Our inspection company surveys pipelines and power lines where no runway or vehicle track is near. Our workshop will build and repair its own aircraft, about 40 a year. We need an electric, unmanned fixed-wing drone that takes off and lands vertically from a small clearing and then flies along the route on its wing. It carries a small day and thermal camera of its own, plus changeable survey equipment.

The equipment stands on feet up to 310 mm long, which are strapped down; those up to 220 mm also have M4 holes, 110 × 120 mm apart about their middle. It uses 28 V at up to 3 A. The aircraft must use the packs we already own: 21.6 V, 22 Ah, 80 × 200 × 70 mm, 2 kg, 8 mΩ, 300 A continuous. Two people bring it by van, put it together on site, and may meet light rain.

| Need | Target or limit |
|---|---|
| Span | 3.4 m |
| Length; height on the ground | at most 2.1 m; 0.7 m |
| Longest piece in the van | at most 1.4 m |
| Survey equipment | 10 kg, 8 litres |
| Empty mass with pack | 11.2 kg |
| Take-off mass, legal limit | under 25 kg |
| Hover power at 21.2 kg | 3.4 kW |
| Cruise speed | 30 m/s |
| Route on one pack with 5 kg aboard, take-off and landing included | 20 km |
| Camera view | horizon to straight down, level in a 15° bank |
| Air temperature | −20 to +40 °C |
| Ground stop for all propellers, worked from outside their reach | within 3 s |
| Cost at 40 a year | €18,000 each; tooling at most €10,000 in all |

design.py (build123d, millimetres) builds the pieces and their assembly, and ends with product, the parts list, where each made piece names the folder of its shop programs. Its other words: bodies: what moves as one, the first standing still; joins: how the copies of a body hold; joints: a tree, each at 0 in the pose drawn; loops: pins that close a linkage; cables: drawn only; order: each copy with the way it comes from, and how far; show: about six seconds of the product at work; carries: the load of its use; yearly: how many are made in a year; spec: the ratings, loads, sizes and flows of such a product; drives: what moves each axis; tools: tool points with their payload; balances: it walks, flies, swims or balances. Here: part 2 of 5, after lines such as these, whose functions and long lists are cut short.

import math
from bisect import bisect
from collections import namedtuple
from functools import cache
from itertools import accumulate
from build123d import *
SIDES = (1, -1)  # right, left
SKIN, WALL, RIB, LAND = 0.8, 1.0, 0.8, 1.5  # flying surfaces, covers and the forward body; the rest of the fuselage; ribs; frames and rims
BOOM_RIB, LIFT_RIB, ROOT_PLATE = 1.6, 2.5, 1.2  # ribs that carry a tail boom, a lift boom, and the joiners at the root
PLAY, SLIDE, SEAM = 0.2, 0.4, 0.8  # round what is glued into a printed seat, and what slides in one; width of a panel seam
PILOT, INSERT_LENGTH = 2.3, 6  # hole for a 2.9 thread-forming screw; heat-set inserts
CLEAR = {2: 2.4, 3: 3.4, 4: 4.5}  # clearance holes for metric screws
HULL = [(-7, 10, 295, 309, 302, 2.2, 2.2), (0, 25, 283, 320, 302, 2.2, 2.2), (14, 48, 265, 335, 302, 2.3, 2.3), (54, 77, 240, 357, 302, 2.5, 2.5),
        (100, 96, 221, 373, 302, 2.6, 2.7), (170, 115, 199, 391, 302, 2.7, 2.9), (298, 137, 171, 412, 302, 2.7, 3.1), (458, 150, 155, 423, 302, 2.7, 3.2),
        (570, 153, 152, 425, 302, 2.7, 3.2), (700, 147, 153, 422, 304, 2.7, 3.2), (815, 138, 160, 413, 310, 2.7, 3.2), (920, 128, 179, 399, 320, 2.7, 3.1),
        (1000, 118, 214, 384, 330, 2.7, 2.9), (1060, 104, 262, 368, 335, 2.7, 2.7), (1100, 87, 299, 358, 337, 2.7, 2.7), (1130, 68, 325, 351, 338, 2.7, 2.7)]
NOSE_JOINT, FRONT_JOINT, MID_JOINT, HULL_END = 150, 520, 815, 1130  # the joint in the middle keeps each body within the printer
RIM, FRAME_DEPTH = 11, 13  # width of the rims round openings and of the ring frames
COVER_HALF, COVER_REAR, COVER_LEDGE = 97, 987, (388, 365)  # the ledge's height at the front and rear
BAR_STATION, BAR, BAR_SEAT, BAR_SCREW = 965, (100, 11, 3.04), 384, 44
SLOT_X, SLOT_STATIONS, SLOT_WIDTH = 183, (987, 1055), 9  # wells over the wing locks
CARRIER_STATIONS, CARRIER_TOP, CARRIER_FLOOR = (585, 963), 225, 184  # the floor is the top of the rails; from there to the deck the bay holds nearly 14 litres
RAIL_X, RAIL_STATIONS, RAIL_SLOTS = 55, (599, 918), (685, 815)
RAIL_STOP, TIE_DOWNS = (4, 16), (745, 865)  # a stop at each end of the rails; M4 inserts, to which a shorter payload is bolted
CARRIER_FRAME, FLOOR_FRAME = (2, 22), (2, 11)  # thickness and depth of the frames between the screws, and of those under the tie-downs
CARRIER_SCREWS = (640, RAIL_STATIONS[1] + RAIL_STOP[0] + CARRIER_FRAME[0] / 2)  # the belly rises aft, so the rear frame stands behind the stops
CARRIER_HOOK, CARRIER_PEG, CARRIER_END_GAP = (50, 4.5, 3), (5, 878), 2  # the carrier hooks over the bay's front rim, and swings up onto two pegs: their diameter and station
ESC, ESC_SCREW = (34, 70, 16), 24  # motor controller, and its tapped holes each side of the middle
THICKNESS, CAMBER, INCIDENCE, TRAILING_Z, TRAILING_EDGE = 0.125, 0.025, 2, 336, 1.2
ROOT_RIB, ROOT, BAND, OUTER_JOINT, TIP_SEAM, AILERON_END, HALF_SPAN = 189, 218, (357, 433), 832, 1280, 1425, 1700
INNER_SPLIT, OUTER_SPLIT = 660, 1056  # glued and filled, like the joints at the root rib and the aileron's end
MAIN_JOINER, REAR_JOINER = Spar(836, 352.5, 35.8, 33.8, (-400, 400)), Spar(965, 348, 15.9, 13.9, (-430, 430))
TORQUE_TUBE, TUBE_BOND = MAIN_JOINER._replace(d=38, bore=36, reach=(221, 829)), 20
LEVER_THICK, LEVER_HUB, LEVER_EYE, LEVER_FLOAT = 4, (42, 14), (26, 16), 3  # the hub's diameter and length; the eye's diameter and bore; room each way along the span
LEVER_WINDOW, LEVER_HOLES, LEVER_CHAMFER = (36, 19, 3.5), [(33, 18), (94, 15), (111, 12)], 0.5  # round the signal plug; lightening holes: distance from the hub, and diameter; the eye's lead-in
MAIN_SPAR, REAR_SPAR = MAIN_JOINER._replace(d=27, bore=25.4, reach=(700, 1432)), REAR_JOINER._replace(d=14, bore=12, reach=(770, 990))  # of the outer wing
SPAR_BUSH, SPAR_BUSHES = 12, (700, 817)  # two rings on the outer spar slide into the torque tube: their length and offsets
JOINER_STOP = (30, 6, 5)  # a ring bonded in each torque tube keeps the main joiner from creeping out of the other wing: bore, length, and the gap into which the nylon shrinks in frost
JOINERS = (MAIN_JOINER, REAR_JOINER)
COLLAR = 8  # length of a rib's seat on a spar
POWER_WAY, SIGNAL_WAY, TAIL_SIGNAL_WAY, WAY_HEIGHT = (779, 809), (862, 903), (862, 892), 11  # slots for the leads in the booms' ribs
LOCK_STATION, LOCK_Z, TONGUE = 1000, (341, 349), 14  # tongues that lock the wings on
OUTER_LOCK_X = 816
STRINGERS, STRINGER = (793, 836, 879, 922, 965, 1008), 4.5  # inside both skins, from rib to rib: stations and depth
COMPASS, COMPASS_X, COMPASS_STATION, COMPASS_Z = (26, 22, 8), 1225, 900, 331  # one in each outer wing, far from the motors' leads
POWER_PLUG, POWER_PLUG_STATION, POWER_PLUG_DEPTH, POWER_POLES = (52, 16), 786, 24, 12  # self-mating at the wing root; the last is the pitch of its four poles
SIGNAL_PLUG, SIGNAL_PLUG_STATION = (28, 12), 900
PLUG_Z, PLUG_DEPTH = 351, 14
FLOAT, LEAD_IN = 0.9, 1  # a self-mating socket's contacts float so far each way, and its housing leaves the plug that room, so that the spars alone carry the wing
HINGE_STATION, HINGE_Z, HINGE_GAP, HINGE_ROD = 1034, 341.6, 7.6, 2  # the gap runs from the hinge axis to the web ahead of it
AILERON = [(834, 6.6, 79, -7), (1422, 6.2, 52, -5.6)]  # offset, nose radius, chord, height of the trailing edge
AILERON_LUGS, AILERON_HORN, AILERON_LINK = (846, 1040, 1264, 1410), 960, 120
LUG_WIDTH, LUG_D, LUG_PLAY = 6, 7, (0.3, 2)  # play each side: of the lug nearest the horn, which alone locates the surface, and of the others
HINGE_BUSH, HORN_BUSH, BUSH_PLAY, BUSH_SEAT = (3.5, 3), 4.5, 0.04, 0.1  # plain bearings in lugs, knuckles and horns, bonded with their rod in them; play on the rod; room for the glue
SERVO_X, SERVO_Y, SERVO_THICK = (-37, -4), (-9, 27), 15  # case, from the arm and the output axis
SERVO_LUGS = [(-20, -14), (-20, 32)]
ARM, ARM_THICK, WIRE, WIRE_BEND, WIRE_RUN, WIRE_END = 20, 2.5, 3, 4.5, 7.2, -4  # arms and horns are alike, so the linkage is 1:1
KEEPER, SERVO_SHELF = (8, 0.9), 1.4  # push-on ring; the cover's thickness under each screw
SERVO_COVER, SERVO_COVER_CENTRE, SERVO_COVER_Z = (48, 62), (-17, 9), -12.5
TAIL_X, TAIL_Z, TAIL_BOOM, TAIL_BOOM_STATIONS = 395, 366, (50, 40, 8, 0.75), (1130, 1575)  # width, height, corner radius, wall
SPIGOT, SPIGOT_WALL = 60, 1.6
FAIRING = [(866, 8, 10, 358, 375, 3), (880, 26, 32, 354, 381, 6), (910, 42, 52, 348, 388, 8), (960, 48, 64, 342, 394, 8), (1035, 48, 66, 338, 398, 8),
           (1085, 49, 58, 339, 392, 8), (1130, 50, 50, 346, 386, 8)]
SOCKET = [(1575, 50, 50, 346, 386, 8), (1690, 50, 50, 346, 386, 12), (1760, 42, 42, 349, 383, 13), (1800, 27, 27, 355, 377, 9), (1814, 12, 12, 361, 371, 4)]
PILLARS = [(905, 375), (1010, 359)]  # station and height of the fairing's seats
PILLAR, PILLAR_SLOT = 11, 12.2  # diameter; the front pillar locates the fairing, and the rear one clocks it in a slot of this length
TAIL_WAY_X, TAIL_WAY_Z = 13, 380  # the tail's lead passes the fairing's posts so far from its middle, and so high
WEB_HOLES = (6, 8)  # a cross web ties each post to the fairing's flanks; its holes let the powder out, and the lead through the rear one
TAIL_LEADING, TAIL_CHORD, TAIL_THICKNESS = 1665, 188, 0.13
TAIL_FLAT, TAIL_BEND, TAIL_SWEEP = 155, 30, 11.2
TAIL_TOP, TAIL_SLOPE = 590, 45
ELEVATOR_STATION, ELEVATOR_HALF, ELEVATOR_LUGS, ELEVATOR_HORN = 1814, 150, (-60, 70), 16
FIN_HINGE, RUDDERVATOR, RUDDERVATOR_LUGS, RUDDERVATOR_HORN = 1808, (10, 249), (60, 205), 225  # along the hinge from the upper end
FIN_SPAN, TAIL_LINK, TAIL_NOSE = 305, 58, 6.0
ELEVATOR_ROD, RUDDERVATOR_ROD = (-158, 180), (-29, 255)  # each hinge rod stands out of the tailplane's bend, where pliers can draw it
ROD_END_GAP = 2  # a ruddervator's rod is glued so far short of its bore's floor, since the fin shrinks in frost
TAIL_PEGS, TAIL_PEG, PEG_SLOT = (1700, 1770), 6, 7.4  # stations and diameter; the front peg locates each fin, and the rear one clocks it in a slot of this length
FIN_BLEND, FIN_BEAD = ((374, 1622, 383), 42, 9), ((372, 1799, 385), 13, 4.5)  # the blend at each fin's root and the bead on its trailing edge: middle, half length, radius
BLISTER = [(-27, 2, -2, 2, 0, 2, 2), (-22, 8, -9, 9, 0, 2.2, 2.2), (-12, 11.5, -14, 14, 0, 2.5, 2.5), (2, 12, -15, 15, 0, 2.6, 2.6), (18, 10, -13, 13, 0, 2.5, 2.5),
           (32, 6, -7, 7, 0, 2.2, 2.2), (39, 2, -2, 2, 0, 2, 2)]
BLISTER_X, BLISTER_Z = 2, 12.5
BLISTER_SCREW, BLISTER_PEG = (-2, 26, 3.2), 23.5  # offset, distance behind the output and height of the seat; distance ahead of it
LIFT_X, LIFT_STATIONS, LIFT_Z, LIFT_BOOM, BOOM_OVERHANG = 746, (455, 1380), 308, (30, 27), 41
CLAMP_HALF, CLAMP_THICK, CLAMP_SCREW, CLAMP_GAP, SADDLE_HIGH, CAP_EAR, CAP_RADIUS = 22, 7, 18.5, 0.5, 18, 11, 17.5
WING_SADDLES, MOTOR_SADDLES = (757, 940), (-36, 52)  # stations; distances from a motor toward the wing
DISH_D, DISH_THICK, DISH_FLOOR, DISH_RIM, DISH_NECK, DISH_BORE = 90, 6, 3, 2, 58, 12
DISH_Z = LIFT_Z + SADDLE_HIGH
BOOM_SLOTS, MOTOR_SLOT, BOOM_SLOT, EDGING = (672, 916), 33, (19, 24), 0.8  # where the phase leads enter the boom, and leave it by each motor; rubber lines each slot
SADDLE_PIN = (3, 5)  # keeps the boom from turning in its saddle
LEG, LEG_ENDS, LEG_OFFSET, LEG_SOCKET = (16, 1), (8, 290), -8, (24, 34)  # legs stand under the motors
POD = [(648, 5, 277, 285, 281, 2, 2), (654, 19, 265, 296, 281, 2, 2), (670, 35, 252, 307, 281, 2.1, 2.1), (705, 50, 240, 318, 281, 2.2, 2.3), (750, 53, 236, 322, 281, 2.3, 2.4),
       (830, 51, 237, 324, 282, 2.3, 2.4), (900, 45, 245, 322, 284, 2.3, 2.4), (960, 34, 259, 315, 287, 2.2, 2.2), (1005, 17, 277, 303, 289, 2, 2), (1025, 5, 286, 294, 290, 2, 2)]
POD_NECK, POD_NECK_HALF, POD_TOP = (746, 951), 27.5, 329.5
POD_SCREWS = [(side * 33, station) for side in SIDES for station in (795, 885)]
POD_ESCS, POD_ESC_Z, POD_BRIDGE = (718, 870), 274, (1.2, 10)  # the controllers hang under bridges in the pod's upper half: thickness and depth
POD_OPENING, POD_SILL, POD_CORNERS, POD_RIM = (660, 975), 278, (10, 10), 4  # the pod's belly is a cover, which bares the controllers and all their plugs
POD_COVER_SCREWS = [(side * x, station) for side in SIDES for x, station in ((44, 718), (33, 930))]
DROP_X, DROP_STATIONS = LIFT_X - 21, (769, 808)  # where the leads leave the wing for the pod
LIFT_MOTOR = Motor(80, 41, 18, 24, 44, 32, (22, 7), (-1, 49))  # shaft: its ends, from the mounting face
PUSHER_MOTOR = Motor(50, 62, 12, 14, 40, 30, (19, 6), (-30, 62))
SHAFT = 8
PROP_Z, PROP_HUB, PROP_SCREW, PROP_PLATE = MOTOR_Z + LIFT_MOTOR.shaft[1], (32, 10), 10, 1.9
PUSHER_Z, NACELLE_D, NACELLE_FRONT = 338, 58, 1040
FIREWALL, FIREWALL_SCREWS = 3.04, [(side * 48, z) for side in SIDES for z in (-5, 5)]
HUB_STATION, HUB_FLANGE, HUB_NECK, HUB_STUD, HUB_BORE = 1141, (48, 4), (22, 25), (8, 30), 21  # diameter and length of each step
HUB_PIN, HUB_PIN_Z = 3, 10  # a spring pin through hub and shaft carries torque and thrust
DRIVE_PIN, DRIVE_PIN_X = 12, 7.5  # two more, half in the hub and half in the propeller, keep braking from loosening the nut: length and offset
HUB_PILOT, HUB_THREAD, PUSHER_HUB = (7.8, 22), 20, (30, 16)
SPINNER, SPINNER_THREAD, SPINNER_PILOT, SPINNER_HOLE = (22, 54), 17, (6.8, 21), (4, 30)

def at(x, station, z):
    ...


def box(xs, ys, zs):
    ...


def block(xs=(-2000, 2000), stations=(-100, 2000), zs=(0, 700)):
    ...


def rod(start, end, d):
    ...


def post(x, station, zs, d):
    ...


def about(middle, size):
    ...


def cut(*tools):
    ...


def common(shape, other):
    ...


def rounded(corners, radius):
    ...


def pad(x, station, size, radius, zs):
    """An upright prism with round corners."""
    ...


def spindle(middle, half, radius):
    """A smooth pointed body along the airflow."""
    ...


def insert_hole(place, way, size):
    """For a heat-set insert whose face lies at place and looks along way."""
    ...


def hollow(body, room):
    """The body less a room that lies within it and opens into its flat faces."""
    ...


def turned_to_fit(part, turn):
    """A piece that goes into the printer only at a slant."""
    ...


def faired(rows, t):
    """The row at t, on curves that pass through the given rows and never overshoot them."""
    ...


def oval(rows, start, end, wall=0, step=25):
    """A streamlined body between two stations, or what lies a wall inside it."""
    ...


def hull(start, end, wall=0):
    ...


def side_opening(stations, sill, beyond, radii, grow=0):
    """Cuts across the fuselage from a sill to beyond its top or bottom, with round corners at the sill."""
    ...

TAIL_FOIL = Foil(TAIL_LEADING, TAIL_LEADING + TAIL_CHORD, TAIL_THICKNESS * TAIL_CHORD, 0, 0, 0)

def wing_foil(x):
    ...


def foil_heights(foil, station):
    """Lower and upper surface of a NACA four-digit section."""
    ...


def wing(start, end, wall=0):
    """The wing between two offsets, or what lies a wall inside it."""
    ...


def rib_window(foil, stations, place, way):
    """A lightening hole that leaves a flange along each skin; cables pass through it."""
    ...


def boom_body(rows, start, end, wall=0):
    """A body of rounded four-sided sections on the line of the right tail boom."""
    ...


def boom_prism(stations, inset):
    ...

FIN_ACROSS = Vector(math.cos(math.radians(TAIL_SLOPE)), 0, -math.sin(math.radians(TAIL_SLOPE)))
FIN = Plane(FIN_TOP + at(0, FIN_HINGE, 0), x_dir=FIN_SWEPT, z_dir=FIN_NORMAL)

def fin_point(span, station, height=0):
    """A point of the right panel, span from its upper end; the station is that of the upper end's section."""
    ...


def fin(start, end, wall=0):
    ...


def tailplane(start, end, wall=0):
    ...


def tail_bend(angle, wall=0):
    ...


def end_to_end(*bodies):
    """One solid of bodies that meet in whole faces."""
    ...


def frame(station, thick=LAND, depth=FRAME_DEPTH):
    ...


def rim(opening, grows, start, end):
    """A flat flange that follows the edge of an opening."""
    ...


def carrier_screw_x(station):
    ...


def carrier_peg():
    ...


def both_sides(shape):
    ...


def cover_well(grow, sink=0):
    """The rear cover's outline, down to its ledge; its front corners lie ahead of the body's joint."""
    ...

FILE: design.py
def make_rear_cover():
    front, rear, well = MID_JOINT + SEAM, COVER_REAR + 4, (BAR[0] + 8, BAR[1] + 4)
    catch = faired(HULL, MID_JOINT)[2] - FRAME_DEPTH - 0.3  # the tongue passes under the mid body's last frame
    with BuildPart() as room:
        add(hull(front, rear, SKIN))
        cut(frame(front, 2, FRAME_DEPTH + 4), *both_sides(block((COVER_HALF - SEAM - 1.2, COVER_HALF + 2), (front + 1, COVER_REAR - 16), (360, 500))),
            pad(0, BAR_STATION, (well[0] + 2.4, well[1] + 2.4), 5, (BAR_SEAT - 2, 500)))
    with BuildPart() as cover:
        add(common(hollow(hull(front, rear), room.part), cover_well(-SEAM)))
        add(block(about(0, 30), (MID_JOINT - 6, front + 1), (catch - 2, catch)))
        cut(pad(0, BAR_STATION, well, 3.8, (BAR_SEAT, 500)), *both_sides(post(BAR_SCREW, BAR_STATION, (370, 500), CLEAR[3])))
    return cover.part


def make_cover_bar():
    with BuildPart() as bar:
        with BuildSketch():
            SlotOverall(BAR[0], BAR[1])
            with GridLocations(2 * BAR_SCREW, 0, 2, 1):
                Circle(CLEAR[3] / 2, mode=Mode.SUBTRACT)
        extrude(amount=BAR[2])
    return bar.part


def make_payload_carrier():
    start, end = CARRIER_STATIONS[0] - 6, CARRIER_STATIONS[1] + 6
    ends = CARRIER_STATIONS[0] + SEAM, CARRIER_STATIONS[1] - CARRIER_END_GAP
    opening = lambda grow=0: side_opening(ends, CARRIER_TOP, 100, (25, 20), grow)
    screws = [(side * carrier_screw_x(station), station) for side in SIDES for station in CARRIER_SCREWS]
    # Two rails carry the payload between their end stops, and have slots for its straps and inserts for its bolts
    rail = block(about(RAIL_X, LAND), RAIL_STATIONS, (100, CARRIER_FLOOR)).fuse(block(about(RAIL_X, 10), RAIL_STATIONS, (CARRIER_FLOOR - 2, CARRIER_FLOOR)),
        *[block(about(RAIL_X, 12), (station, station + way * RAIL_STOP[0]), (100, CARRIER_FLOOR + RAIL_STOP[1])) for station, way in zip(RAIL_STATIONS, (-1, 1))],
        *[post(RAIL_X, station, (100, CARRIER_FLOOR), 11) for station in TIE_DOWNS])
    rail = rail.cut(*[block(stations=about(station, 27), zs=(CARRIER_FLOOR - 9, CARRIER_FLOOR - 5)) for station in RAIL_SLOTS])
    (x, station), hook_z = carrier_peg(), faired(HULL, start)[1] + RIM + 0.6
    with BuildPart() as room:
        add(hull(start, end, SKIN))
        cut(rim(opening, (-1.6, 1), start, end), *[frame(station - size[0] / 2, *size) for stations, size in ((CARRIER_SCREWS, CARRIER_FRAME), (TIE_DOWNS, FLOOR_FRAME)) for station in stations],
            *both_sides(rail), *[post(x, station, (150, CARRIER_TOP + 0.5), 11) for x, station in screws])
    with BuildPart() as carrier:
        add(common(hollow(hull(start, end), room.part), opening()))
        add(block(about(0, CARRIER_HOOK[0]), (ends[0] - CARRIER_HOOK[1], ends[0] + CARRIER_HOOK[2]), (hook_z, hook_z + CARRIER_HOOK[2])))
        add(block(about(0, CARRIER_HOOK[0]), (ends[0] + 0.5, ends[0] + CARRIER_HOOK[2]), (hook_z - RIM + 0.3, hook_z + 1)))
        add(both_sides(Solid.make_cone(CARRIER_PEG[0] / 2, CARRIER_PEG[0] / 4, 7, Plane(at(x, station, CARRIER_TOP - 1)))))
        cut(*[post(x, station, (100, CARRIER_TOP - 4), 8.4) for x, station in screws], *[post(x, station, (CARRIER_TOP - 5, CARRIER_TOP), CLEAR[4]) for x, station in screws],
            *[insert_hole(at(side * RAIL_X, station, CARRIER_FLOOR), (0, 0, 1), 4) for side in SIDES for station in TIE_DOWNS])
    return carrier.part


# ---------------------------------------------------------------- wing

def spar_rod(spar, offsets, grow=0):
    return rod(at(offsets[0], spar.station, spar.z), at(offsets[1], spar.station, spar.z), spar.d + grow)


def tongue(offsets, grow=0):
    return block(offsets, about(LOCK_STATION, TONGUE + 2 * grow), (LOCK_Z[0] - grow, LOCK_Z[1] + grow / 2))


def plug_seat(face, way, station, size, depth=PLUG_DEPTH):
    """A pocket with a shoulder, for half of a self-mating connector; way points from the joint face into the piece."""
    room = lambda grow, start, end: block((face + way * start, face + way * end), about(station, size[0] + grow), about(PLUG_Z, size[1] + grow))
    add(room(2.6, 0.6, depth + 1.2))
    cut(room(PLAY, 0, depth), room(-3, 0, depth + 2))


def cable_slot(x, stations):
    (s0, s1), (z0, z1) = stations, about(PLUG_Z - 0.5, WAY_HEIGHT)
    return Solid.extrude(Face(rounded([at(x - 2, station, z) for station, z in ((s0, z0), (s1, z0), (s1, z1), (s0, z1))], 4)), (4, 0, 0))


def stringers(offsets, stations):
    """Blades inside the lower and the upper skin, from one end rib to the other; they keep the skins from buckling."""
    def section(x, station, upper):
        skin, inward = foil_heights(wing_foil(x), station)[upper], -1 if upper else 1
        (s0, s1), z0, z1 = about(station, SKIN), skin + inward * SKIN / 2, skin + inward * (SKIN + STRINGER)
        return Wire.make_polygon([at(x, s0, z0), at(x, s1, z0), at(x, s1, z1), at(x, s0, z1)])

    return [Solid.make_loft([section(x, station, upper) for x in (offsets[0] + 1, offsets[1] - 0.6)], True) for station in stations for upper in (0, 1)]


def spar_seats(spar, seats, offsets, play):
    """Collars for a spar, and its way between two offsets, with a lead-in at each."""
    add([spar_rod(spar, seat, play + 2 * RIB) for seat in seats])
    cut(spar_rod(spar, (offsets[0] - 1, offsets[1] + 1), play))
    cut(*[Solid.make_cone(spar.d / 2 + 0.7, spar.d / 2, 0.7, Plane(at(x, spar.station, spar.z), z_dir=(way, 0, 0))) for x, way in zip(offsets, SIDES)])


def wing_shell(ribs, spars, seams=(), closed=(), skin=SKIN, inner_rib=RIB, end_rib=RIB, collar=COLLAR):
    """A length of wing with ribs at these offsets. seams: its ends that show a groove; closed: (rib, window) pairs that aren't cut."""
    start, end = ribs[0], ribs[-1]
    first, last = start + (start in seams) * SEAM / 2, end - (end in seams) * SEAM / 2
    faces = [first + end_rib, *[x + way * inner_rib / 2 for x in ribs[1:-1] for way in (-1, 1)], last - end_rib]
    bays = [wing(a, b, skin) for a, b in zip(faces[::2], faces[1::2])]
    has_aileron = start >= OUTER_JOINT
    web = HINGE_STATION - HINGE_GAP
    with BuildPart() as shell:
        add(wing(first, last))
        for x in seams:
            add(wing(*((x, first + RIB / 2) if x == start else (last - RIB / 2, x)), SEAM))
        if has_aileron:
            cut(block(stations=(web, 1200)))
            bays = [bay.cut(block(stations=(web - skin, 1200))) for bay in bays]
        cut(*bays)
        windows = [rib_window(foil, stations, lambda station, z: at(x - 2, station, z), (4, 0, 0))
                   for x, foil in ((x, wing_foil(x)) for x in ribs) for k, stations in enumerate(((foil.leading + 18, 814), (858, 951), (980, 1016))) if (x, k) not in closed]
        cut(*windows)
        seats = [(start + 0.6, start + COLLAR), *[about(x, collar) for x in ribs[1:-1]], (end - COLLAR, end - 0.6)]
        for spar in spars:
            spar_seats(spar, seats, (start, end), SLIDE if spar in JOINERS else PLAY)
    return shell.part


RIB_SLANT, FIN_SLANT = Rot(16, 0, 0), Rot(0, 0, TAIL_SWEEP)


@cache
def make_root_rib_right():
    with BuildPart() as rib:
        add(wing_shell((ROOT_RIB, ROOT), JOINERS, seams=(ROOT,), closed=[(x, k) for x in (ROOT_RIB, ROOT) for k in range(3) if x == ROOT or k == 2], skin=WALL, end_rib=ROOT_PLATE))
        plug_seat(ROOT, -1, POWER_PLUG_STATION, POWER_PLUG, POWER_PLUG_DEPTH)
        plug_seat(ROOT, -1, SIGNAL_PLUG_STATION, SIGNAL_PLUG)
        cut(tongue((ROOT_RIB - 1, ROOT + 1), PLAY))
    return turned_to_fit(rib.part, RIB_SLANT)


def lock_tongue(face, screw_x, way):
    """Reaches inboard from a joint face and carries the insert for the lock screw, which comes from way."""
    add(common(block((face + 0.6, face + 9), about(LOCK_STATION, TONGUE + 6)), wing(face, face + 10, SKIN / 2)))
    tab = tongue((screw_x - 6, face + 2))
    add(tab.chamfer(1, None, tab.faces().sort_by(Axis.X)[0].edges()))
    cut(post(screw_x, LOCK_STATION, LOCK_Z, 5))


def inner_stringers(offsets):
    """The pair over the torque tube leans on it."""
    return [blade.cut(spar_rod(TORQUE_TUBE, (0, OUTER_JOINT), PLAY + SLIDE)) for blade in stringers(offsets, STRINGERS)]


LEVER_ARM = at(0, REAR_JOINER.station, REAR_JOINER.z) - at(0, MAIN_JOINER.station, MAIN_JOINER.z)
LEVER_LENGTH, LEVER_PLUG = round(LEVER_ARM.length, 1), SIGNAL_PLUG_STATION - MAIN_JOINER.station


def lever_plane(x, side=1):
    """The hub's centre at this offset, with x toward the eye and z outboard."""
    return Plane(at(side * x, MAIN_JOINER.station, MAIN_JOINER.z), x_dir=LEVER_ARM, z_dir=(side, 0, 0))


def lever_outline(grow=0):
    hub, eye = LEVER_HUB[0] / 2 + grow, LEVER_EYE[0] / 2 + grow
    lean = math.asin((hub - eye) / LEVER_LENGTH)
    on_hub, on_eye = ([(x + radius * math.sin(lean), side * radius * math.cos(lean)) for side in SIDES] for x, radius in ((0, hub), (LEVER_LENGTH, eye)))
    return Face(Wire([Edge.make_three_point_arc(on_hub[0], (-hub, 0), on_hub[1]), Edge.make_line(on_hub[1], on_eye[1]),
                      Edge.make_three_point_arc(on_eye[1], (LEVER_LENGTH + eye, 0), on_eye[0]), Edge.make_line(on_eye[0], on_hub[0])]))


def lever_window():
    with BuildSketch() as window, Locations((LEVER_PLUG, 0)):
        RectangleRounded(*LEVER_WINDOW)
    return window.sketch


def make_torque_lever():
    """About its hub, which points outboard along z; it is turned over for the left side."""
    outline, window = lever_outline(), lever_window()
    with BuildPart() as lever:
        extrude(outline, LEVER_THICK, dir=(0, 0, 1))
        Cylinder(LEVER_HUB[0] / 2, LEVER_HUB[1], align=(Align.CENTER, Align.CENTER, Align.MIN))
        extrude(window, LEVER_THICK, mode=Mode.SUBTRACT)
        for x, d in ((0, TORQUE_TUBE.d + PLAY), *LEVER_HOLES):
            with Locations((x, 0)):
                Hole(d / 2)
        with Locations(Plane((LEVER_LENGTH, 0, 0), z_dir=(0, 0, -1))):
            CounterSinkHole(LEVER_EYE[1] / 2, LEVER_EYE[1] / 2 + LEVER_CHAMFER, counter_sink_angle=90)
    return lever.part


def make_spar_bush():
    outer, inner = (TORQUE_TUBE.bore - SLIDE) / 2, (MAIN_SPAR.d + PLAY) / 2
    return turned((inner, 0), (outer - LEAD_IN, 0), (outer, LEAD_IN), (outer, SPAR_BUSH - LEAD_IN), (outer - LEAD_IN, SPAR_BUSH), (inner, SPAR_BUSH))


def make_joiner_stop():
    return tube(TORQUE_TUBE.bore - PLAY, *JOINER_STOP[:2])


def lever_room(start, gap, floor=0):
    """The lever with this gap round it and its float along the span, from the offset start outboard."""
    arm, hub = (ROOT + 2 * LEVER_FLOAT + length + floor for length in (LEVER_THICK, LEVER_HUB[1]))
    return Solid.extrude(lever_plane(start) * lever_outline(gap), (arm - start, 0, 0)).fuse(spar_rod(TORQUE_TUBE, (arm - 1, hub), LEVER_HUB[0] + 2 * gap - TORQUE_TUBE.d - PLAY))


@cache
def make_root_panel_right():
    floors = [ROOT + 2 * LEVER_FLOAT + length for length in (LEVER_HUB[1], LEVER_THICK)]
    with BuildPart() as panel:
        add(wing_shell((ROOT, (ROOT + BAND[0]) / 2, BAND[0]), (TORQUE_TUBE, REAR_JOINER), seams=(ROOT,), closed=[(ROOT, k) for k in range(3)]))
        add(inner_stringers((ROOT, BAND[0])))
        # The torque lever lies in a well in the root face, whose floor carries the first collars
        add(common(lever_room(ROOT + 0.7, 0.5 + LAND, WALL), wing(ROOT, BAND[0], SKIN / 2)))
        cut(lever_room(ROOT - 1, 0.5))
        for spar, floor, play in zip((TORQUE_TUBE, REAR_JOINER), floors, (PLAY, SLIDE)):
            spar_seats(spar, [(floor + 0.6, floor + COLLAR)], (floor, floor + 2 * COLLAR), play)
        plug_seat(ROOT, 1, POWER_PLUG_STATION, POWER_PLUG, POWER_PLUG_DEPTH)
        plug_seat(ROOT, 1, SIGNAL_PLUG_STATION, SIGNAL_PLUG)
        lock_tongue(ROOT, SLOT_X, 1)
    return panel.part


def tail_cable_way(side=-1):
    """From the wing up into the fairing."""
    return pad(TAIL_X + side * TAIL_WAY_X, 934, (10, 30), 4.5, (358, 378))


@cache
def make_boom_band_right():
    core = wing(*BAND, SKIN / 2)
    with BuildPart() as band:
        add(wing_shell((BAND[0], TAIL_X, BAND[1]), (TORQUE_TUBE, REAR_JOINER), closed=[(TAIL_X, 1), (TAIL_X, 2)], inner_rib=BOOM_RIB))
        for station, top in PILLARS:
            add([common(post(TAIL_X, station, (300, 400), PILLAR), core), post(TAIL_X, station, (345, top), PILLAR)])
            cut(post(TAIL_X, station, (300, top - 4), 8.4), post(TAIL_X, station, (300, top), CLEAR[4]))
        cut(tail_cable_way(), cable_slot(TAIL_X, TAIL_SIGNAL_WAY))
    return band.part


@cache
def make_inner_panel_right():
    with BuildPart() as panel:
        add(wing_shell([BAND[1] + (INNER_SPLIT - BAND[1]) * k / 3 for k in range(4)], (TORQUE_TUBE,)))
        add(inner_stringers((BAND[1] - 0.4, INNER_SPLIT)))
    return panel.part


@cache
def make_lift_panel_right():
    hardpoints = (LIFT_X + POD_SCREWS[-1][0], LIFT_X + POD_SCREWS[0][0])
    with BuildPart() as panel:
        closed = [(OUTER_JOINT, 1), (OUTER_JOINT, 2), *[(x, k) for x in hardpoints for k in (0, 1)]]
        add(wing_shell((INNER_SPLIT, *hardpoints, OUTER_JOINT), (TORQUE_TUBE,), seams=(OUTER_JOINT,), closed=closed, inner_rib=LIFT_RIB, collar=TUBE_BOND))
        spar_seats(REAR_SPAR, [about(hardpoints[1], COLLAR), (OUTER_JOINT - COLLAR, OUTER_JOINT - 0.6)], (hardpoints[1] - 2 * COLLAR, OUTER_JOINT), SLIDE)
        cut(cable_slot(hardpoints[0], POWER_WAY), *[cable_slot(x, SIGNAL_WAY) for x in hardpoints])
        # Beams between two ribs carry the boom's saddles
        for station in WING_SADDLES:
            add([block(about(LIFT_X, 2 * CLAMP_HALF + 4), about(station, 10), (DISH_Z, DISH_Z + 10)),
                 common(block(hardpoints, about(station, 4), (300, 343)), wing(INNER_SPLIT, OUTER_JOINT, SKIN / 2))])
            cut(*[insert_hole(at(LIFT_X + side * CLAMP_SCREW, station, DISH_Z), (0, 0, -1), 3) for side in SIDES])
        add([post(LIFT_X + x, station, (POD_TOP, POD_TOP + 10), 8) for x, station in POD_SCREWS])
        cut(*[post(LIFT_X + x, station, (POD_TOP, POD_TOP + 8.5), PILOT) for x, station in POD_SCREWS])
        cut(pad(DROP_X, sum(DROP_STATIONS) / 2 + 5, (12, DROP_STATIONS[1] - DROP_STATIONS[0] - 8), 4, (320, 338)), pad(DROP_X, 868, (10, 16), 4, (320, 338)))
        plug_seat(OUTER_JOINT, -1, SIGNAL_PLUG_STATION, SIGNAL_PLUG)
        # Socket for the outer wing's tongue
        add(common(block((OUTER_LOCK_X - 8, OUTER_JOINT - 0.6), about(LOCK_STATION, TONGUE + 3)), wing(INNER_SPLIT, OUTER_JOINT, SKIN / 2)))
        cut(tongue((OUTER_LOCK_X - 6.5, OUTER_JOINT + 1), PLAY), post(OUTER_LOCK_X, LOCK_STATION, (300, LOCK_Z[0] - 2.5), 8.4), post(OUTER_LOCK_X, LOCK_STATION, (300, LOCK_Z[0]), CLEAR[4]))
    return panel.part


AILERON_FRAME = Location(at(0, HINGE_STATION, HINGE_Z))


def bush_seat(start):
    return rod((start, 0, 0), (start + HINGE_BUSH[1], 0, 0), HINGE_BUSH[0] + BUSH_SEAT)


def slot_half(x, lugs, horn):
    """Half the width of a surface's slot for the lug at x."""
    return LUG_WIDTH / 2 + LUG_PLAY[horn is None or x != min(lugs, key=lambda lug: abs(lug - horn))]


def hinge_lugs(offsets, core, frame=Location()):
    """Eyes on the rear web, for the hinge rod, each backed by a block from skin to skin; frame has its x on the hinge axis."""
    for x in offsets:
        eye = rod((x - LUG_WIDTH / 2, 0, 0), (x + LUG_WIDTH / 2, 0, 0), LUG_D).fuse(box(about(x, LUG_WIDTH), (0, HINGE_GAP + 0.5), (-3, 3)))
        add(frame * eye.cut(rod((x - LUG_WIDTH, 0, 0), (x + LUG_WIDTH, 0, 0), HINGE_ROD + SLIDE), bush_seat(x + LUG_WIDTH / 2 - HINGE_BUSH[1])))
        add(common(frame * box(about(x, LUG_WIDTH - 1), (HINGE_GAP + 0.3, HINGE_GAP + 5), (-20, 20)), core))


def servo_bay(frame, core):
    """An opening in the lower skin with a seat for the cover, and two bosses from the upper skin; frame lies on the servo's output."""
    x, y = SERVO_COVER_CENTRE
    plate = lambda grow, zs: frame * pad(x, -y, (SERVO_COVER[0] + grow, SERVO_COVER[1] + grow), 5 + grow / 2, zs)
    add(plate(3, (SERVO_COVER_Z, -6.5)))
    cut(plate(2 * PLAY, (-20, SERVO_COVER_Z + LAND)), plate(-4, (-20, -6)))
    cut(frame * box(SERVO_X, (SERVO_Y[0] - SLIDE, SERVO_Y[1] + SLIDE), (-20, SERVO_THICK / 2 + SLIDE)), frame * box(SERVO_X, (SERVO_LUGS[0][1] - 5, SERVO_LUGS[1][1] + 5), (-20, 1)))
    add([common(frame * rod((x, y, 1), (x, y, 40), 7), core) for x, y in SERVO_LUGS])
    cut(*[frame * rod((x, y, 1), (x, y, 8), PILOT) for x, y in SERVO_LUGS])


AILERON_SERVO = AILERON_FRAME * Pos(AILERON_HORN, AILERON_LINK)


@cache
def make_servo_panel_right():
    rib, core = AILERON_HORN + SERVO_LUGS[0][0], wing(OUTER_JOINT, OUTER_SPLIT, SKIN / 2)  # this rib carries the servo's bosses
    ribs = (OUTER_JOINT, rib, 985, OUTER_SPLIT)
    with BuildPart() as panel:
        add(wing_shell(ribs, (MAIN_SPAR,), seams=(OUTER_JOINT,), closed=[(OUTER_JOINT, 1), (OUTER_JOINT, 2), (rib, 1)]))
        spar_seats(REAR_SPAR, [(OUTER_JOINT + 0.6, OUTER_JOINT + COLLAR), *[about(x, COLLAR) for x in ribs[1:-1]]], (OUTER_JOINT, REAR_SPAR.reach[1] + COLLAR), PLAY)
        bay = AILERON_SERVO * pad(SERVO_COVER_CENTRE[0], -SERVO_COVER_CENTRE[1], [size + 1 for size in SERVO_COVER], 5, (-20, 5))
        add([blade.cut(bay) for blade in stringers((OUTER_JOINT, OUTER_SPLIT), STRINGERS[1:-1])])
        plug_seat(OUTER_JOINT, 1, SIGNAL_PLUG_STATION, SIGNAL_PLUG)
        lock_tongue(OUTER_JOINT, OUTER_LOCK_X, -1)
        servo_bay(AILERON_SERVO, core)
        hinge_lugs(AILERON_LUGS[:2], core, AILERON_FRAME)
    return panel.part


@cache
def make_outer_panel_right():
    with BuildPart() as panel:
        add(wing_shell((OUTER_SPLIT, (OUTER_SPLIT + TIP_SEAM) / 2, TIP_SEAM), (MAIN_SPAR,), seams=(TIP_SEAM,)))
        add(wing_shell((TIP_SEAM, AILERON_END), (MAIN_SPAR,), seams=(TIP_SEAM,)))
        add(stringers((OUTER_SPLIT - 0.4, TIP_SEAM - 0.4), STRINGERS[1:-1]))
        # Pocket for the compass, flush in the lower skin
        pocket = lambda grow, zs: pad(COMPASS_X, COMPASS_STATION, [size + grow for size in COMPASS[:2]], 2 + grow / 2, zs)
        ceiling = COMPASS_Z + COMPASS[2]
        add(common(pocket(2.4, (320, ceiling + RIB)), wing(OUTER_SPLIT, TIP_SEAM, SKIN / 2)))
        cut(pocket(PLAY, (320, ceiling)), post(COMPASS_X, COMPASS_STATION, (COMPASS_Z, ceiling + 2), 10))
        hinge_lugs(AILERON_LUGS[2:], wing(TIP_SEAM - 30, AILERON_END, SKIN / 2), AILERON_FRAME)
    return panel.part


@cache
def make_wing_tip_right():
    rib = 1550
    with BuildPart() as tip:
        add(wing(AILERON_END, HALF_SPAN))
        cut(wing(AILERON_END + RIB, rib, SKIN), wing(rib + RIB, HALF_SPAN - 10, SKIN))
        cut(*[rib_window(wing_foil(x), stations, lambda station, z: at(x - 1, station, z), (3, 0, 0)) for x, stations in ((AILERON_END, (858, 951)), (AILERON_END, (980, 1016)), (rib, (850, 930)), (rib, (945, 1030)))])
        # A collar on the spar's end lines the tip up
        add(spar_rod(MAIN_SPAR, (AILERON_END + 0.6, AILERON_END + COLLAR + 2), PLAY + 2 * RIB))
        cut(spar_rod(MAIN_SPAR, (AILERON_END - 1, AILERON_END + COLLAR + 3), PLAY))
    return tip.part

def flap(ends, start, end, lugs, horn=None, horn_up=False):
    """A control surface about its hinge, which is the x axis. ends: offset, nose radius, chord and trailing edge's height at two places."""

    def section(x, wall):
        radius, chord, droop = faired(ends, x)
        share = 1 - (2 * wall + 0.8 - TRAILING_EDGE) / (2 * radius - TRAILING_EDGE) if wall else 1
        edge, r = 0.4 if wall else TRAILING_EDGE / 2, radius - wall
        tail = Wire.make_polygon([(x, 0, -r), (x, -chord * share, droop * share - edge), (x, -chord * share, droop * share + edge), (x, 0, r)], close=False)
        return Wire([Edge.make_three_point_arc((x, 0, r), (x, r, 0), (x, 0, -r)), *tail.edges()])

    bays = math.ceil((end - start) / 130)
    ribs = [start + (end - start - RIB) * k / bays for k in range(bays + 1)]
    slots = [(x - slot_half(x, lugs, horn), x + slot_half(x, lugs, horn)) for x in lugs]
    knuckles = [box((a - 2, b + HINGE_BUSH[1] + 1), (-5.6, 10), (-10, 10)) for a, b in slots]
    if horn is not None:
        knuckles.append(box((horn - 0.5, horn + ARM_THICK + 0.5), (-100, 10), (-10, 10)))  # the horn stands on a rib
    with BuildPart() as surface:
        add(Solid.make_loft([section(start, 0), section(end, 0)], True))
        cut(*[Solid.make_loft([section(a + RIB, SKIN), section(b, SKIN)], True).cut(*knuckles) for a, b in zip(ribs, ribs[1:])])
        cut(*[box(slot, (-4.4, 10), (-10, 10)) for slot in slots], *[bush_seat(b) for _, b in slots], rod((start - 1, 0, 0), (end + 1, 0, 0), HINGE_ROD + SLIDE))
        cut(rod((start - 1, -11, ends[0][3] / 7), (end + 1, -11, ends[0][3] / 7), 4.5))  # lets the powder out
        if horn is not None:
            up = 1 if horn_up else -1
            with BuildSketch(Plane.YZ.offset(horn)):
                Polygon(*[(y, up * z) for y, z in ((0, 4), (3.5, ARM), (-3, ARM + 1.8), (-24, 1.5), (-16, 1.5), (-14, 4))[::up]], align=None)
                with Locations((0, up * ARM)):
                    Circle(HORN_BUSH / 2 + 2)
                    Circle((HORN_BUSH + BUSH_SEAT) / 2, mode=Mode.SUBTRACT)
            extrude(amount=ARM_THICK)
    return surface.part


@cache
def make_inner_aileron_right():
    return flap(AILERON, AILERON[0][0], OUTER_SPLIT, AILERON_LUGS[:2], AILERON_HORN)


@cache
def make_outer_aileron_right():
    return flap(AILERON, OUTER_SPLIT, AILERON[1][0], AILERON_LUGS[2:])


def make_servo_cover():
    """The slot lets the arm out under wing and tailplane; under a fin, whose arm points up, it drains the bay."""
    with BuildPart() as cover:
        with BuildSketch(Plane.XY.offset(SERVO_COVER_Z)):
            with Locations(SERVO_COVER_CENTRE):
                RectangleRounded(*SERVO_COVER, 5)
            with Locations((ARM_THICK / 2, SERVO_COVER_CENTRE[1])):  # long enough to serve either side
                RectangleRounded(ARM_THICK + 2, 25 + 2 * SERVO_COVER_CENTRE[1], 1, mode=Mode.SUBTRACT)
        extrude(amount=LAND)
        # Posts press the servo's lugs onto their bosses
        add([rod((x, y, SERVO_COVER_Z + 1), (x, y, -1), 8.8) for x, y in SERVO_LUGS])
        cut(*[rod((x, y, SERVO_COVER_Z), (x, y, -1 - SERVO_SHELF), 6.2) for x, y in SERVO_LUGS], *[rod((x, y, -4), (x, y, 0), CLEAR[3]) for x, y in SERVO_LUGS])
    return cover.part


def pushrod(length):
    """Hard-drawn stainless wire with both ends bent the same way."""
    with BuildPart() as wire:
        with BuildLine() as path:
            FilletPolyline((WIRE_END, 0), (WIRE_RUN, 0), (WIRE_RUN, -length), (WIRE_END, -length), radius=WIRE_BEND)
        with BuildSketch(Plane.YZ.offset(WIRE_END)):
            Circle(WIRE / 2)
        sweep(path=path.line)
    return wire.part


def make_aileron_pushrod():
    return pushrod(AILERON_LINK)


def make_tail_pushrod():
    return pushrod(TAIL_LINK)


# ---------------------------------------------------------------- tail

SPIGOT_INSET, SPIGOT_DROP = TAIL_BOOM[3] + SLIDE / 2, 0.15  # the lock screw draws the boom's floor up to the spigot
SPIGOT_FLOOR = SPIGOT_INSET - SPIGOT_DROP
BOOM_SCREWS = (TAIL_BOOM_STATIONS[0] + SPIGOT / 2, TAIL_BOOM_STATIONS[1] - SPIGOT / 2)
BOOM_FLOOR = TAIL_Z - TAIL_BOOM[1] / 2
TAIL_PLUG, TAIL_PLUG_Z = (16, 16), TAIL_Z + 2  # circular connector inside the boom: diameter and length


def spigot(joint, way):
    """Enters a tail boom from the station joint: the solid with its lead-in, its room, and the boss and hole of the lock screw."""
    solid = Pos(0, 0, -SPIGOT_DROP) * boom_prism((joint - way * 2, joint + way * SPIGOT), SPIGOT_INSET)
    solid = solid.chamfer(0.8, None, solid.faces().sort_by(Axis.Y)[0 if way > 0 else -1].edges())
    screw, floor = joint + way * SPIGOT / 2, BOOM_FLOOR + SPIGOT_FLOOR
    room = boom_prism((joint - way * 6, joint + way * (SPIGOT - LAND)), SPIGOT_INSET + SPIGOT_WALL).cut(post(TAIL_X, screw, (floor, floor + 9), 11))
    return solid, room, insert_hole(at(TAIL_X, screw, floor), (0, 0, -1), 4)


def make_boom_fairing():
    """It serves both sides: the gap over the wing takes up the taper, and there is a way for the lead each side of the middle."""
    front, rear = FAIRING[0][0], TAIL_BOOM_STATIONS[0]
    (locating, front_seat), (clocking, rear_seat) = PILLARS
    seat_width = PILLAR + 2 * PLAY
    plug, plug_room, hole = spigot(rear, 1)
    bore = lambda start, grow: rod(at(TAIL_X, rear + SPIGOT - start, TAIL_PLUG_Z), at(TAIL_X, rear + SPIGOT, TAIL_PLUG_Z), TAIL_PLUG[0] + grow)
    with BuildPart() as form:
        add([boom_body(FAIRING, front, rear), plug])
        cut(wing(BAND[0] - 5, BAND[1] + 5, -0.1))
    with BuildPart() as room:
        add([common(boom_body(FAIRING, front, rear, 1.2), block(stations=(front + 24, rear - 4))).cut(wing(BAND[0] - 5, BAND[1] + 5, -1.3)), plug_room])
        cut(bore(10, 3), *[post(TAIL_X, station, (300, 420), 14) for station, _ in PILLARS])
        for (station, _), d in zip(PILLARS, WEB_HOLES):
            ways = [rod(*[at(TAIL_X + side * TAIL_WAY_X, end, TAIL_WAY_Z) for end in about(station, 10)], d) for side in SIDES]
            cut(block(about(TAIL_X, 100), about(station, LAND), (300, 420)).cut(*ways))
        add(bore(11, PLAY))
    with BuildPart() as fairing:
        add(hollow(form.part, room.part))
        cut(hole, *map(tail_cable_way, SIDES), post(TAIL_X, locating, (300, front_seat), seat_width), pad(TAIL_X, clocking, (seat_width, PILLAR_SLOT), PILLAR / 2, (300, rear_seat)),
            *[insert_hole(at(TAIL_X, station, seat), (0, 0, -1), 4) for station, seat in PILLARS])
    return fairing.part


ELEVATOR_FRAME = Location(at(0, ELEVATOR_STATION, TAIL_TOP))
ELEVATOR_SERVO, RUDDERVATOR_SERVO = Pos(ELEVATOR_HORN, TAIL_LINK), Pos(RUDDERVATOR_HORN, TAIL_LINK)
TAIL_WINDOWS = ((TAIL_LEADING + 14, TAIL_PEGS[0] - 7), (TAIL_PEGS[0] + 7, TAIL_PEGS[1] - 8))


def make_tailplane():
    level = lambda point: point - ELEVATOR_FRAME.position
    ribs, gap = (-TAIL_FLAT + 1, -60, 60, TAIL_FLAT - RIB - 1), ELEVATOR_HALF + 0.5
    ahead = lambda shape: shape.cut(box(about(0, 500), (-100, HINGE_GAP + SKIN), (-60, 20)))
    with BuildPart() as panel:
        add(end_to_end(tailplane(-TAIL_FLAT, TAIL_FLAT), *both_sides(tail_bend(TAIL_SLOPE))))
        cut(box(about(0, 2 * gap), (-100, HINGE_GAP), (-20, 20)))
        cut(*[ahead(tailplane(a + RIB, b, SKIN)) for a, b in zip(ribs, ribs[1:])], *both_sides(ahead(tail_bend(TAIL_SLOPE - 3, SKIN))))
        for stations in TAIL_WINDOWS:
            cut(rib_window(TAIL_FOIL, stations, lambda station, height: at(-TAIL_FLAT - 1, station - ELEVATOR_STATION, height), (2 * TAIL_FLAT + 2, 0, 0)),
                *both_sides(rib_window(TAIL_FOIL, stations, lambda station, height: level(fin_point(0, station, height) - FIN_ACROSS * 3), FIN_ACROSS * 4)))
        add([peg for station in TAIL_PEGS for peg in both_sides(rod(level(fin_point(0, station) - FIN_ACROSS), level(fin_point(0, station) + FIN_ACROSS * 6), TAIL_PEG))])
        servo_bay(ELEVATOR_SERVO, tailplane(-60, 60, SKIN / 2))
        hinge_lugs(ELEVATOR_LUGS, tailplane(-TAIL_FLAT, TAIL_FLAT, SKIN / 2))
        # The three hinge rods' bores run out through the bends
        cut(rod((-ELEVATOR_ROD[1], 0, 0), (ELEVATOR_ROD[1], 0, 0), HINGE_ROD + PLAY), *both_sides(rod(*[level(FIN.from_local_coords((x, 0, 0))) for x in (RUDDERVATOR_ROD[0], 1)], HINGE_ROD + PLAY)))
    return panel.part


def make_elevator():
    chord = TAIL_LEADING + TAIL_CHORD - ELEVATOR_STATION
    return flap([(x, TAIL_NOSE, chord, 0) for x in (-ELEVATOR_HALF, ELEVATOR_HALF)], -ELEVATOR_HALF, ELEVATOR_HALF, ELEVATOR_LUGS, ELEVATOR_HORN)


BLISTER_FRAME = RUDDERVATOR_SERVO * Pos(BLISTER_X, 0, BLISTER_Z) * Rot(0, 0, -TAIL_SWEEP)  # in line with the airflow


def blister(wall=0):
    return oval(BLISTER, BLISTER[0][0] + 4 * wall, BLISTER[-1][0] - 13 * wall, wall, 6)


def peg_holes():
    """In the right fin's end rib, for the tailplane's pegs: a round hole, and a slot along the chord."""
    front, depth = fin_point(0, TAIL_PEGS[0]) - FIN_ACROSS, FIN_ACROSS * 4
    (s0, s1), (h0, h1) = about(TAIL_PEGS[1], PEG_SLOT), about(0, TAIL_PEG + PLAY)
    slot = rounded([fin_point(0, station, height) - FIN_ACROSS for station, height in ((s0, h0), (s1, h0), (s1, h1), (s0, h1))], TAIL_PEG / 2)
    return rod(front, front + depth, TAIL_PEG + PLAY), Solid.extrude(Face(slot), depth)


@cache
def make_fin_right():
    joint, end = TAIL_BOOM_STATIONS[1], SOCKET[-1][0]
    plug, plug_room, hole = map(FIN.to_local_coords, spigot(joint, -1))
    ribs = (0, 85, 165, FIN_SPAN - 2)
    notch = lambda grow: box((RUDDERVATOR[0] - 0.5 - grow, RUDDERVATOR[1] + 0.5 + grow), (-100, HINGE_GAP + grow), (-20, 20))
    ends = [box((-20, RUDDERVATOR[0]), (-100, 10), (-20, 20)), box((RUDDERVATOR[1], RUDDERVATOR[1] + 10), (-5, 10), (-20, 20))]  # solid round the hinge rod
    with BuildPart() as form:
        add([fin(0, FIN_SPAN), FIN.to_local_coords(boom_body(SOCKET, joint, end)), plug])
        add([FIN.to_local_coords(spindle(*sizes)) for sizes in (FIN_BLEND, FIN_BEAD)])
        cut(notch(0))
    with BuildPart() as room:
        add(FIN.to_local_coords(boom_body(SOCKET, joint + 4, end - 6, 1.1)))
        add(plug_room)
        add(FIN.to_local_coords(rod(at(TAIL_X, joint - SPIGOT, TAIL_PLUG_Z), at(TAIL_X, joint - SPIGOT + 3, TAIL_PLUG_Z), 20)))
        add([fin(a + RIB, b, SKIN).cut(notch(SKIN)).cut(*ends) for a, b in zip(ribs, ribs[1:])])
        add([rib_window(TAIL_FOIL, stations, lambda station, height: FIN.to_local_coords(fin_point(0, station, height)), (ribs[2] + 10, 0, 0)) for stations in TAIL_WINDOWS])
    with BuildPart() as panel:
        add(hollow(form.part, room.part))
        cut(hole, *map(FIN.to_local_coords, peg_holes()))
        servo_bay(RUDDERVATOR_SERVO, fin(ribs[2], FIN_SPAN, SKIN / 2))
        # Level seat for the blister, with the slot for the servo's arm
        with BuildSketch(Plane(BLISTER_FRAME)):
            add(blister_footprint())
        extrude(amount=-4.6)
        add(BLISTER_FRAME * post(*BLISTER_SCREW[:2], (-9, -1), 7))
        cut(RUDDERVATOR_SERVO * pad(ARM_THICK / 2, 0, (ARM_THICK + 2, 25), 1, (0, 20)), BLISTER_FRAME * post(*BLISTER_SCREW[:2], (-7.5, 0), PILOT), BLISTER_FRAME * post(0, -BLISTER_PEG, (-3, 0), 3 + SLIDE))
        hinge_lugs(RUDDERVATOR_LUGS, fin(0, FIN_SPAN, SKIN / 2))
        cut(rod((-5, 0, 0), (RUDDERVATOR_ROD[1] + ROD_END_GAP, 0, 0), HINGE_ROD + PLAY))
    return turned_to_fit(panel.part, FIN_SLANT)


def blister_footprint():
    return common(blister(), box((-50, 50), (-50, 50), (0, 50))).faces().sort_by(Axis.Z)[0]


def make_blister_right():
    rod_way = BLISTER_FRAME.inverse() * RUDDERVATOR_SERVO * block((WIRE_RUN - WIRE, 20), (4, 60), (BLISTER_Z - 1, ARM + WIRE))  # the pushrod leaves by the flank
    above = box((-50, 50), (-50, 50), (0, 50))
    with BuildPart() as cover:
        add(hollow(common(blister(), above), common(blister(LAND), above)))
        add(post(0, -BLISTER_PEG, (-2.5, 1), 3))
        cut(rod_way, post(*BLISTER_SCREW[:2], (BLISTER_SCREW[2], 20), 6.2), post(*BLISTER_SCREW[:2], (-1, 5), CLEAR[3]))
    return cover.part


@cache
def make_ruddervator_right():
    chord = round((TAIL_LEADING + TAIL_CHORD - FIN_HINGE) * math.cos(math.radians(TAIL_SWEEP)))
    return flap([(x, TAIL_NOSE + 0.5, chord, 0) for x in RUDDERVATOR], *RUDDERVATOR, RUDDERVATOR_LUGS, RUDDERVATOR_HORN, horn_up=True)


# ---------------------------------------------------------------- lift booms

def pod_opening(grow=0, seam=0):
    return side_opening((POD_OPENING[0] + seam, POD_OPENING[1] - seam), POD_SILL, 200, POD_CORNERS, grow)


@cache
def pod_form(wall=0):
    return oval(POD, POD[0][0] + 6 * bool(wall), POD[-1][0] - 6 * bool(wall), wall, 8)


def pod_rim(grows, seam=0):
    return pod_opening(grows[1], seam).cut(pod_opening(grows[0], seam)).cut(oval(POD, POD_OPENING[0] - 3, POD_OPENING[1] + 3, POD_RIM, 8))


def make_pod():
    """The upper half, which stays on the wing and carries the motor controllers."""
    neck = lambda wall: pad(0, sum(POD_NECK) / 2, (2 * (POD_NECK_HALF - wall), POD_NECK[1] - POD_NECK[0] - 2 * wall), 6 - wall, (290, POD_TOP))
    bridges, bridge_top = [station + way * ESC_SCREW for station in POD_ESCS for way in SIDES], POD_SILL + POD_BRIDGE[1]
    with BuildPart() as room:
        add([pod_form(SKIN), neck(SKIN)])
        # Wells for the screws into the wing, bosses for the cover's, and the bridges
        cut(pod_rim((-1, WALL)), *[post(x, station, (bridge_top, 400), 9) for x, station in POD_SCREWS],
            *[block((x - math.copysign(3.5, x), 2 * x), about(station, 7), (POD_SILL - 1, POD_SILL + 10)) for x, station in POD_COVER_SCREWS],
            *[block(about(0, 200), about(station, POD_BRIDGE[0]), (POD_SILL - 1, bridge_top)) for station in bridges])
    with BuildPart() as pod:
        add(hollow(pod_form().fuse(neck(0), *[post(x, station, (290, POD_TOP), 9) for x, station in POD_SCREWS]), room.part))
        bottom = LIFT_Z - LIFT_BOOM[0] / 2 - 0.5
        channel = Solid.extrude(Face(rounded([at(side * (LIFT_BOOM[0] + 1) / 2, POD[0][0] - 5, z) for side, z in ((1, bottom), (1, 400), (-1, 400), (-1, bottom))], LIFT_BOOM[0] / 2)), at(0, 400, 0))
        cut(channel, pod_opening(), *[post(x, station, (POD_SILL, POD_TOP - 2), 6.8).fuse(post(x, station, (300, 400), CLEAR[3])) for x, station in POD_SCREWS],
            *[post(x, station, (POD_SILL, POD_SILL + 8.5), PILOT) for x, station in POD_COVER_SCREWS])
        add([post(0, station, (POD_ESC_Z, bridge_top), 9) for station in bridges])
        cut(*[post(0, station, (POD_ESC_Z + 3, 300), 6.8).fuse(post(0, station, (220, 300), CLEAR[3])) for station in bridges])
    return pod.part


def make_pod_cover():
    with BuildPart() as room:
        add(pod_form(SKIN))
        cut(pod_rim((-WALL, 1), SLIDE), *[post(x, station, (200, POD_SILL + 0.5), 8.4) for x, station in POD_COVER_SCREWS])
    with BuildPart() as cover:
        add(common(pod_form(), pod_opening(0, SLIDE)))
        cut(room.part)
        cut(*[post(x, station, (200, POD_SILL - 2), 6.4).fuse(post(x, station, (220, 300), CLEAR[3])) for x, station in POD_COVER_SCREWS],
            *[pad(x, station, (4, 26), 1.9, (200, 272)) for x in (-9, 0, 9) for station in (690, 930)])  # cooling slots
    return cover.part


def make_saddle():
    """The upper half of a boom clamp; the boom runs along z."""
    with BuildPart() as saddle:
        with BuildSketch():
            with Locations((0, (SADDLE_HIGH + CLAMP_GAP) / 2)):
                RectangleRounded(2 * CLAMP_HALF, SADDLE_HIGH - CLAMP_GAP, 1)
            Circle(LIFT_BOOM[0] / 2, mode=Mode.SUBTRACT)
        extrude(amount=CLAMP_THICK / 2, both=True)
        with Locations(Plane.XZ), GridLocations(2 * CLAMP_SCREW, 0, 2, 1):
            Hole(CLEAR[3] / 2)
        cut(rod((0, 0, 0), (0, SADDLE_HIGH, 0), SADDLE_PIN[0]))
    return saddle.part


def make_clamp_cap():
    with BuildPart() as cap:
        with BuildSketch() as outline:
            with Locations((0, -(CAP_EAR + CLAMP_GAP) / 2)):
                RectangleRounded(2 * CLAMP_HALF, CAP_EAR - CLAMP_GAP, 1)
            Circle(CAP_RADIUS)
            split(bisect_by=Plane.XZ.offset(CLAMP_GAP))
            fillet([corner for corner in outline.vertices() if abs(corner.Y + CAP_EAR) < 0.01 and abs(corner.X) < CAP_RADIUS], 3.5)
            Circle(LIFT_BOOM[0] / 2, mode=Mode.SUBTRACT)
        extrude(amount=CLAMP_THICK / 2, both=True)
        with Locations(Plane.XZ), GridLocations(2 * CLAMP_SCREW, 0, 2, 1):
            Hole(CLEAR[3] / 2)
    return cap.part


DISH_SCREWS = [(side * CLAMP_SCREW, y) for side in SIDES for y in MOTOR_SADDLES]


def motor_screws(motor):
    return [(motor.circle / 2 * math.cos(math.radians(angle)), motor.circle / 2 * math.sin(math.radians(angle))) for angle in (45, 135, 225, 315)]


def dish_outline():
    with BuildSketch() as outline:
        Circle(DISH_D / 2)
        with Locations((0, DISH_NECK / 2)):
            RectangleRounded(2 * CLAMP_HALF + 2, DISH_NECK, 3)
        fillet([corner for corner in outline.vertices() if abs(abs(corner.X) - CLAMP_HALF - 1) < 0.01 and 0 < corner.Y < DISH_D / 2], 6)
    return outline.sketch


def dish_pocket():
    with BuildSketch() as pocket:
        Circle(DISH_D / 2 - DISH_RIM)
        split(bisect_by=Plane.XZ.offset(-MOTOR_SADDLES[0] - 5), keep=Keep.BOTTOM)
        fillet(pocket.vertices().group_by(Axis.Y)[0], 5)
    return pocket.sketch


def dish_windows():
    """Four slots for cooling air, and one toward the wing for the phase leads."""
    with BuildSketch() as windows:
        with Locations((0, 32)):
            RectangleRounded(BOOM_SLOT[0] + 3, 20, 4)
        for angle in (35, -15, 145, 195):
            SlotArc(Edge.make_circle(32, start_angle=angle - 11, end_angle=angle + 11), 13)
    return windows.sketch


def make_motor_dish():
    """y points along the boom toward the wing."""
    outline, pocket, windows = dish_outline(), dish_pocket(), dish_windows()
    with BuildPart() as dish:
        extrude(outline, DISH_THICK)
        extrude(Pos(0, 0, DISH_FLOOR) * pocket, DISH_THICK, mode=Mode.SUBTRACT)
        extrude(windows, DISH_THICK, dir=(0, 0, 1), mode=Mode.SUBTRACT)
        with Locations((0, 0)):
            Hole(DISH_BORE / 2)
        with Locations(*motor_screws(LIFT_MOTOR)):
            Hole(CLEAR[4] / 2)
        with Locations(*DISH_SCREWS):
            Hole(3 / 2)  # M3
    return dish.part


def make_leg_mount():
    """A sleeve on the boom, under the motor, with the leg's socket."""
    bottom, seat = LEG_ENDS[1] - LEG_SOCKET[1] - LIFT_Z, LEG_ENDS[1] - LIFT_Z
    with BuildPart() as mount:
        with BuildSketch(Plane.XZ.offset(-LEG_OFFSET)):
            Circle(LIFT_BOOM[0] / 2 + 1.6)
        extrude(amount=22, both=True)
        with BuildSketch(Plane.YZ):
            Polygon((LEG_OFFSET - 11, bottom + 6), (LEG_OFFSET + 11, bottom + 6), (LEG_OFFSET + 21, -15.5), (LEG_OFFSET - 21, -15.5), align=None)
        extrude(amount=1, both=True)
        add(rod((0, LEG_OFFSET, bottom), (0, LEG_OFFSET, -8), LEG_SOCKET[0]))
        cut(rod((0, -50, 0), (0, 50, 0), LIFT_BOOM[0] + PLAY), rod((0, LEG_OFFSET, bottom), (0, LEG_OFFSET, seat), LEG[0] + PLAY))
        cut(Solid.make_cone(LEG[0] / 2 + 0.7, LEG[0] / 2, 0.7, Plane((0, LEG_OFFSET, bottom))))
    return mount.part


def tube(d, bore, length):
    with BuildPart() as stock:
        with BuildSketch():
            Circle(d / 2)
            if bore:
                Circle(bore / 2, mode=Mode.SUBTRACT)
        extrude(amount=length)
    return stock.part


def leg_tube():
    return tube(LEG[0], LEG[0] - 2 * LEG[1], LEG_ENDS[1] - LEG_ENDS[0])


def make_propeller_plate():
    with BuildPart() as plate:
        with BuildSketch():
            Circle(PROP_HUB[0] / 2 - 0.5)
            Circle(3, mode=Mode.SUBTRACT)
            with GridLocations(2 * PROP_SCREW, 0, 2, 1):
                Circle(CLEAR[3] / 2, mode=Mode.SUBTRACT)
        extrude(amount=PROP_PLATE)
    return plate.part


# ---------------------------------------------------------------- pusher

def make_firewall():
    with BuildPart() as wall:
        with BuildSketch() as outline:
            Circle(NACELLE_D / 2)
            RectangleRounded(2 * FIREWALL_SCREWS[0][0] + 10, 21, 4)
            fillet([corner for corner in outline.vertices() if abs(abs(corner.Y) - 10.5) < 0.01 and abs(corner.X) < NACELLE_D / 2], 3)
            Circle(SHAFT / 2 + 3, mode=Mode.SUBTRACT)
            with Locations(*motor_screws(PUSHER_MOTOR)):
                Circle(CLEAR[4] / 2, mode=Mode.SUBTRACT)
            with Locations(*FIREWALL_SCREWS):
                Circle(CLEAR[3] / 2, mode=Mode.SUBTRACT)
            with PolarLocations(20, 4):
                Circle(4, mode=Mode.SUBTRACT)  # cooling
        extrude(amount=FIREWALL)
    return wall.part


HUB_SEAT = HUB_FLANGE[1] + HUB_NECK[1]
HUB_LENGTH = HUB_SEAT + HUB_STUD[1]
PUSHER_STATION = HUB_STATION + HUB_SEAT + PUSHER_HUB[1] / 2


def drill_point(d):
    return d / 2 / math.tan(math.radians(59))


def drilled(d, depth):
    """The outline of a blind hole's end, from its point outward."""
    return (0, depth + drill_point(d)), (d / 2, depth)


def make_drive_hub():
    """Sits on the motor's shaft, pinned across; z points aft."""
    with BuildPart() as hub:
        with BuildSketch(Plane.XZ):
            Polygon((SHAFT / 2 + 0.5, 0), (HUB_FLANGE[0] / 2, 0), (HUB_FLANGE[0] / 2, HUB_FLANGE[1] - 0.5), (HUB_FLANGE[0] / 2 - 0.5, HUB_FLANGE[1]), (HUB_NECK[0] / 2, HUB_FLANGE[1]),
                    (HUB_NECK[0] / 2, HUB_SEAT - 0.5), (HUB_NECK[0] / 2 - 0.5, HUB_SEAT), (HUB_STUD[0] / 2, HUB_SEAT), (HUB_STUD[0] / 2, HUB_LENGTH - 1), (HUB_STUD[0] / 2 - 1, HUB_LENGTH),
                    (0, HUB_LENGTH), *drilled(*HUB_PILOT), (HUB_PILOT[0] / 2, HUB_BORE), (SHAFT / 2, HUB_BORE), (SHAFT / 2, 0.5), align=None)
        revolve(axis=Axis.Z)
        cut(rod((0, -HUB_NECK[0], HUB_PIN_Z), (0, HUB_NECK[0], HUB_PIN_Z), HUB_PIN),
            *[rod((side * DRIVE_PIN_X, 0, HUB_SEAT - DRIVE_PIN / 2 - 1), (side * DRIVE_PIN_X, 0, HUB_SEAT), HUB_PIN) for side in SIDES])
    return hub.part


SPINNER_TIP, SPINNER_SHANK = 2.5, 8


def spinner_arc():
    """The ogive: its radius, and where it starts and ends."""
    rise, run = SPINNER[0] / 2 - SPINNER_TIP, SPINNER[1] - SPINNER_SHANK
    return (rise ** 2 + run ** 2) / (2 * rise), (SPINNER[0] / 2, SPINNER_SHANK), (SPINNER_TIP, SPINNER[1])
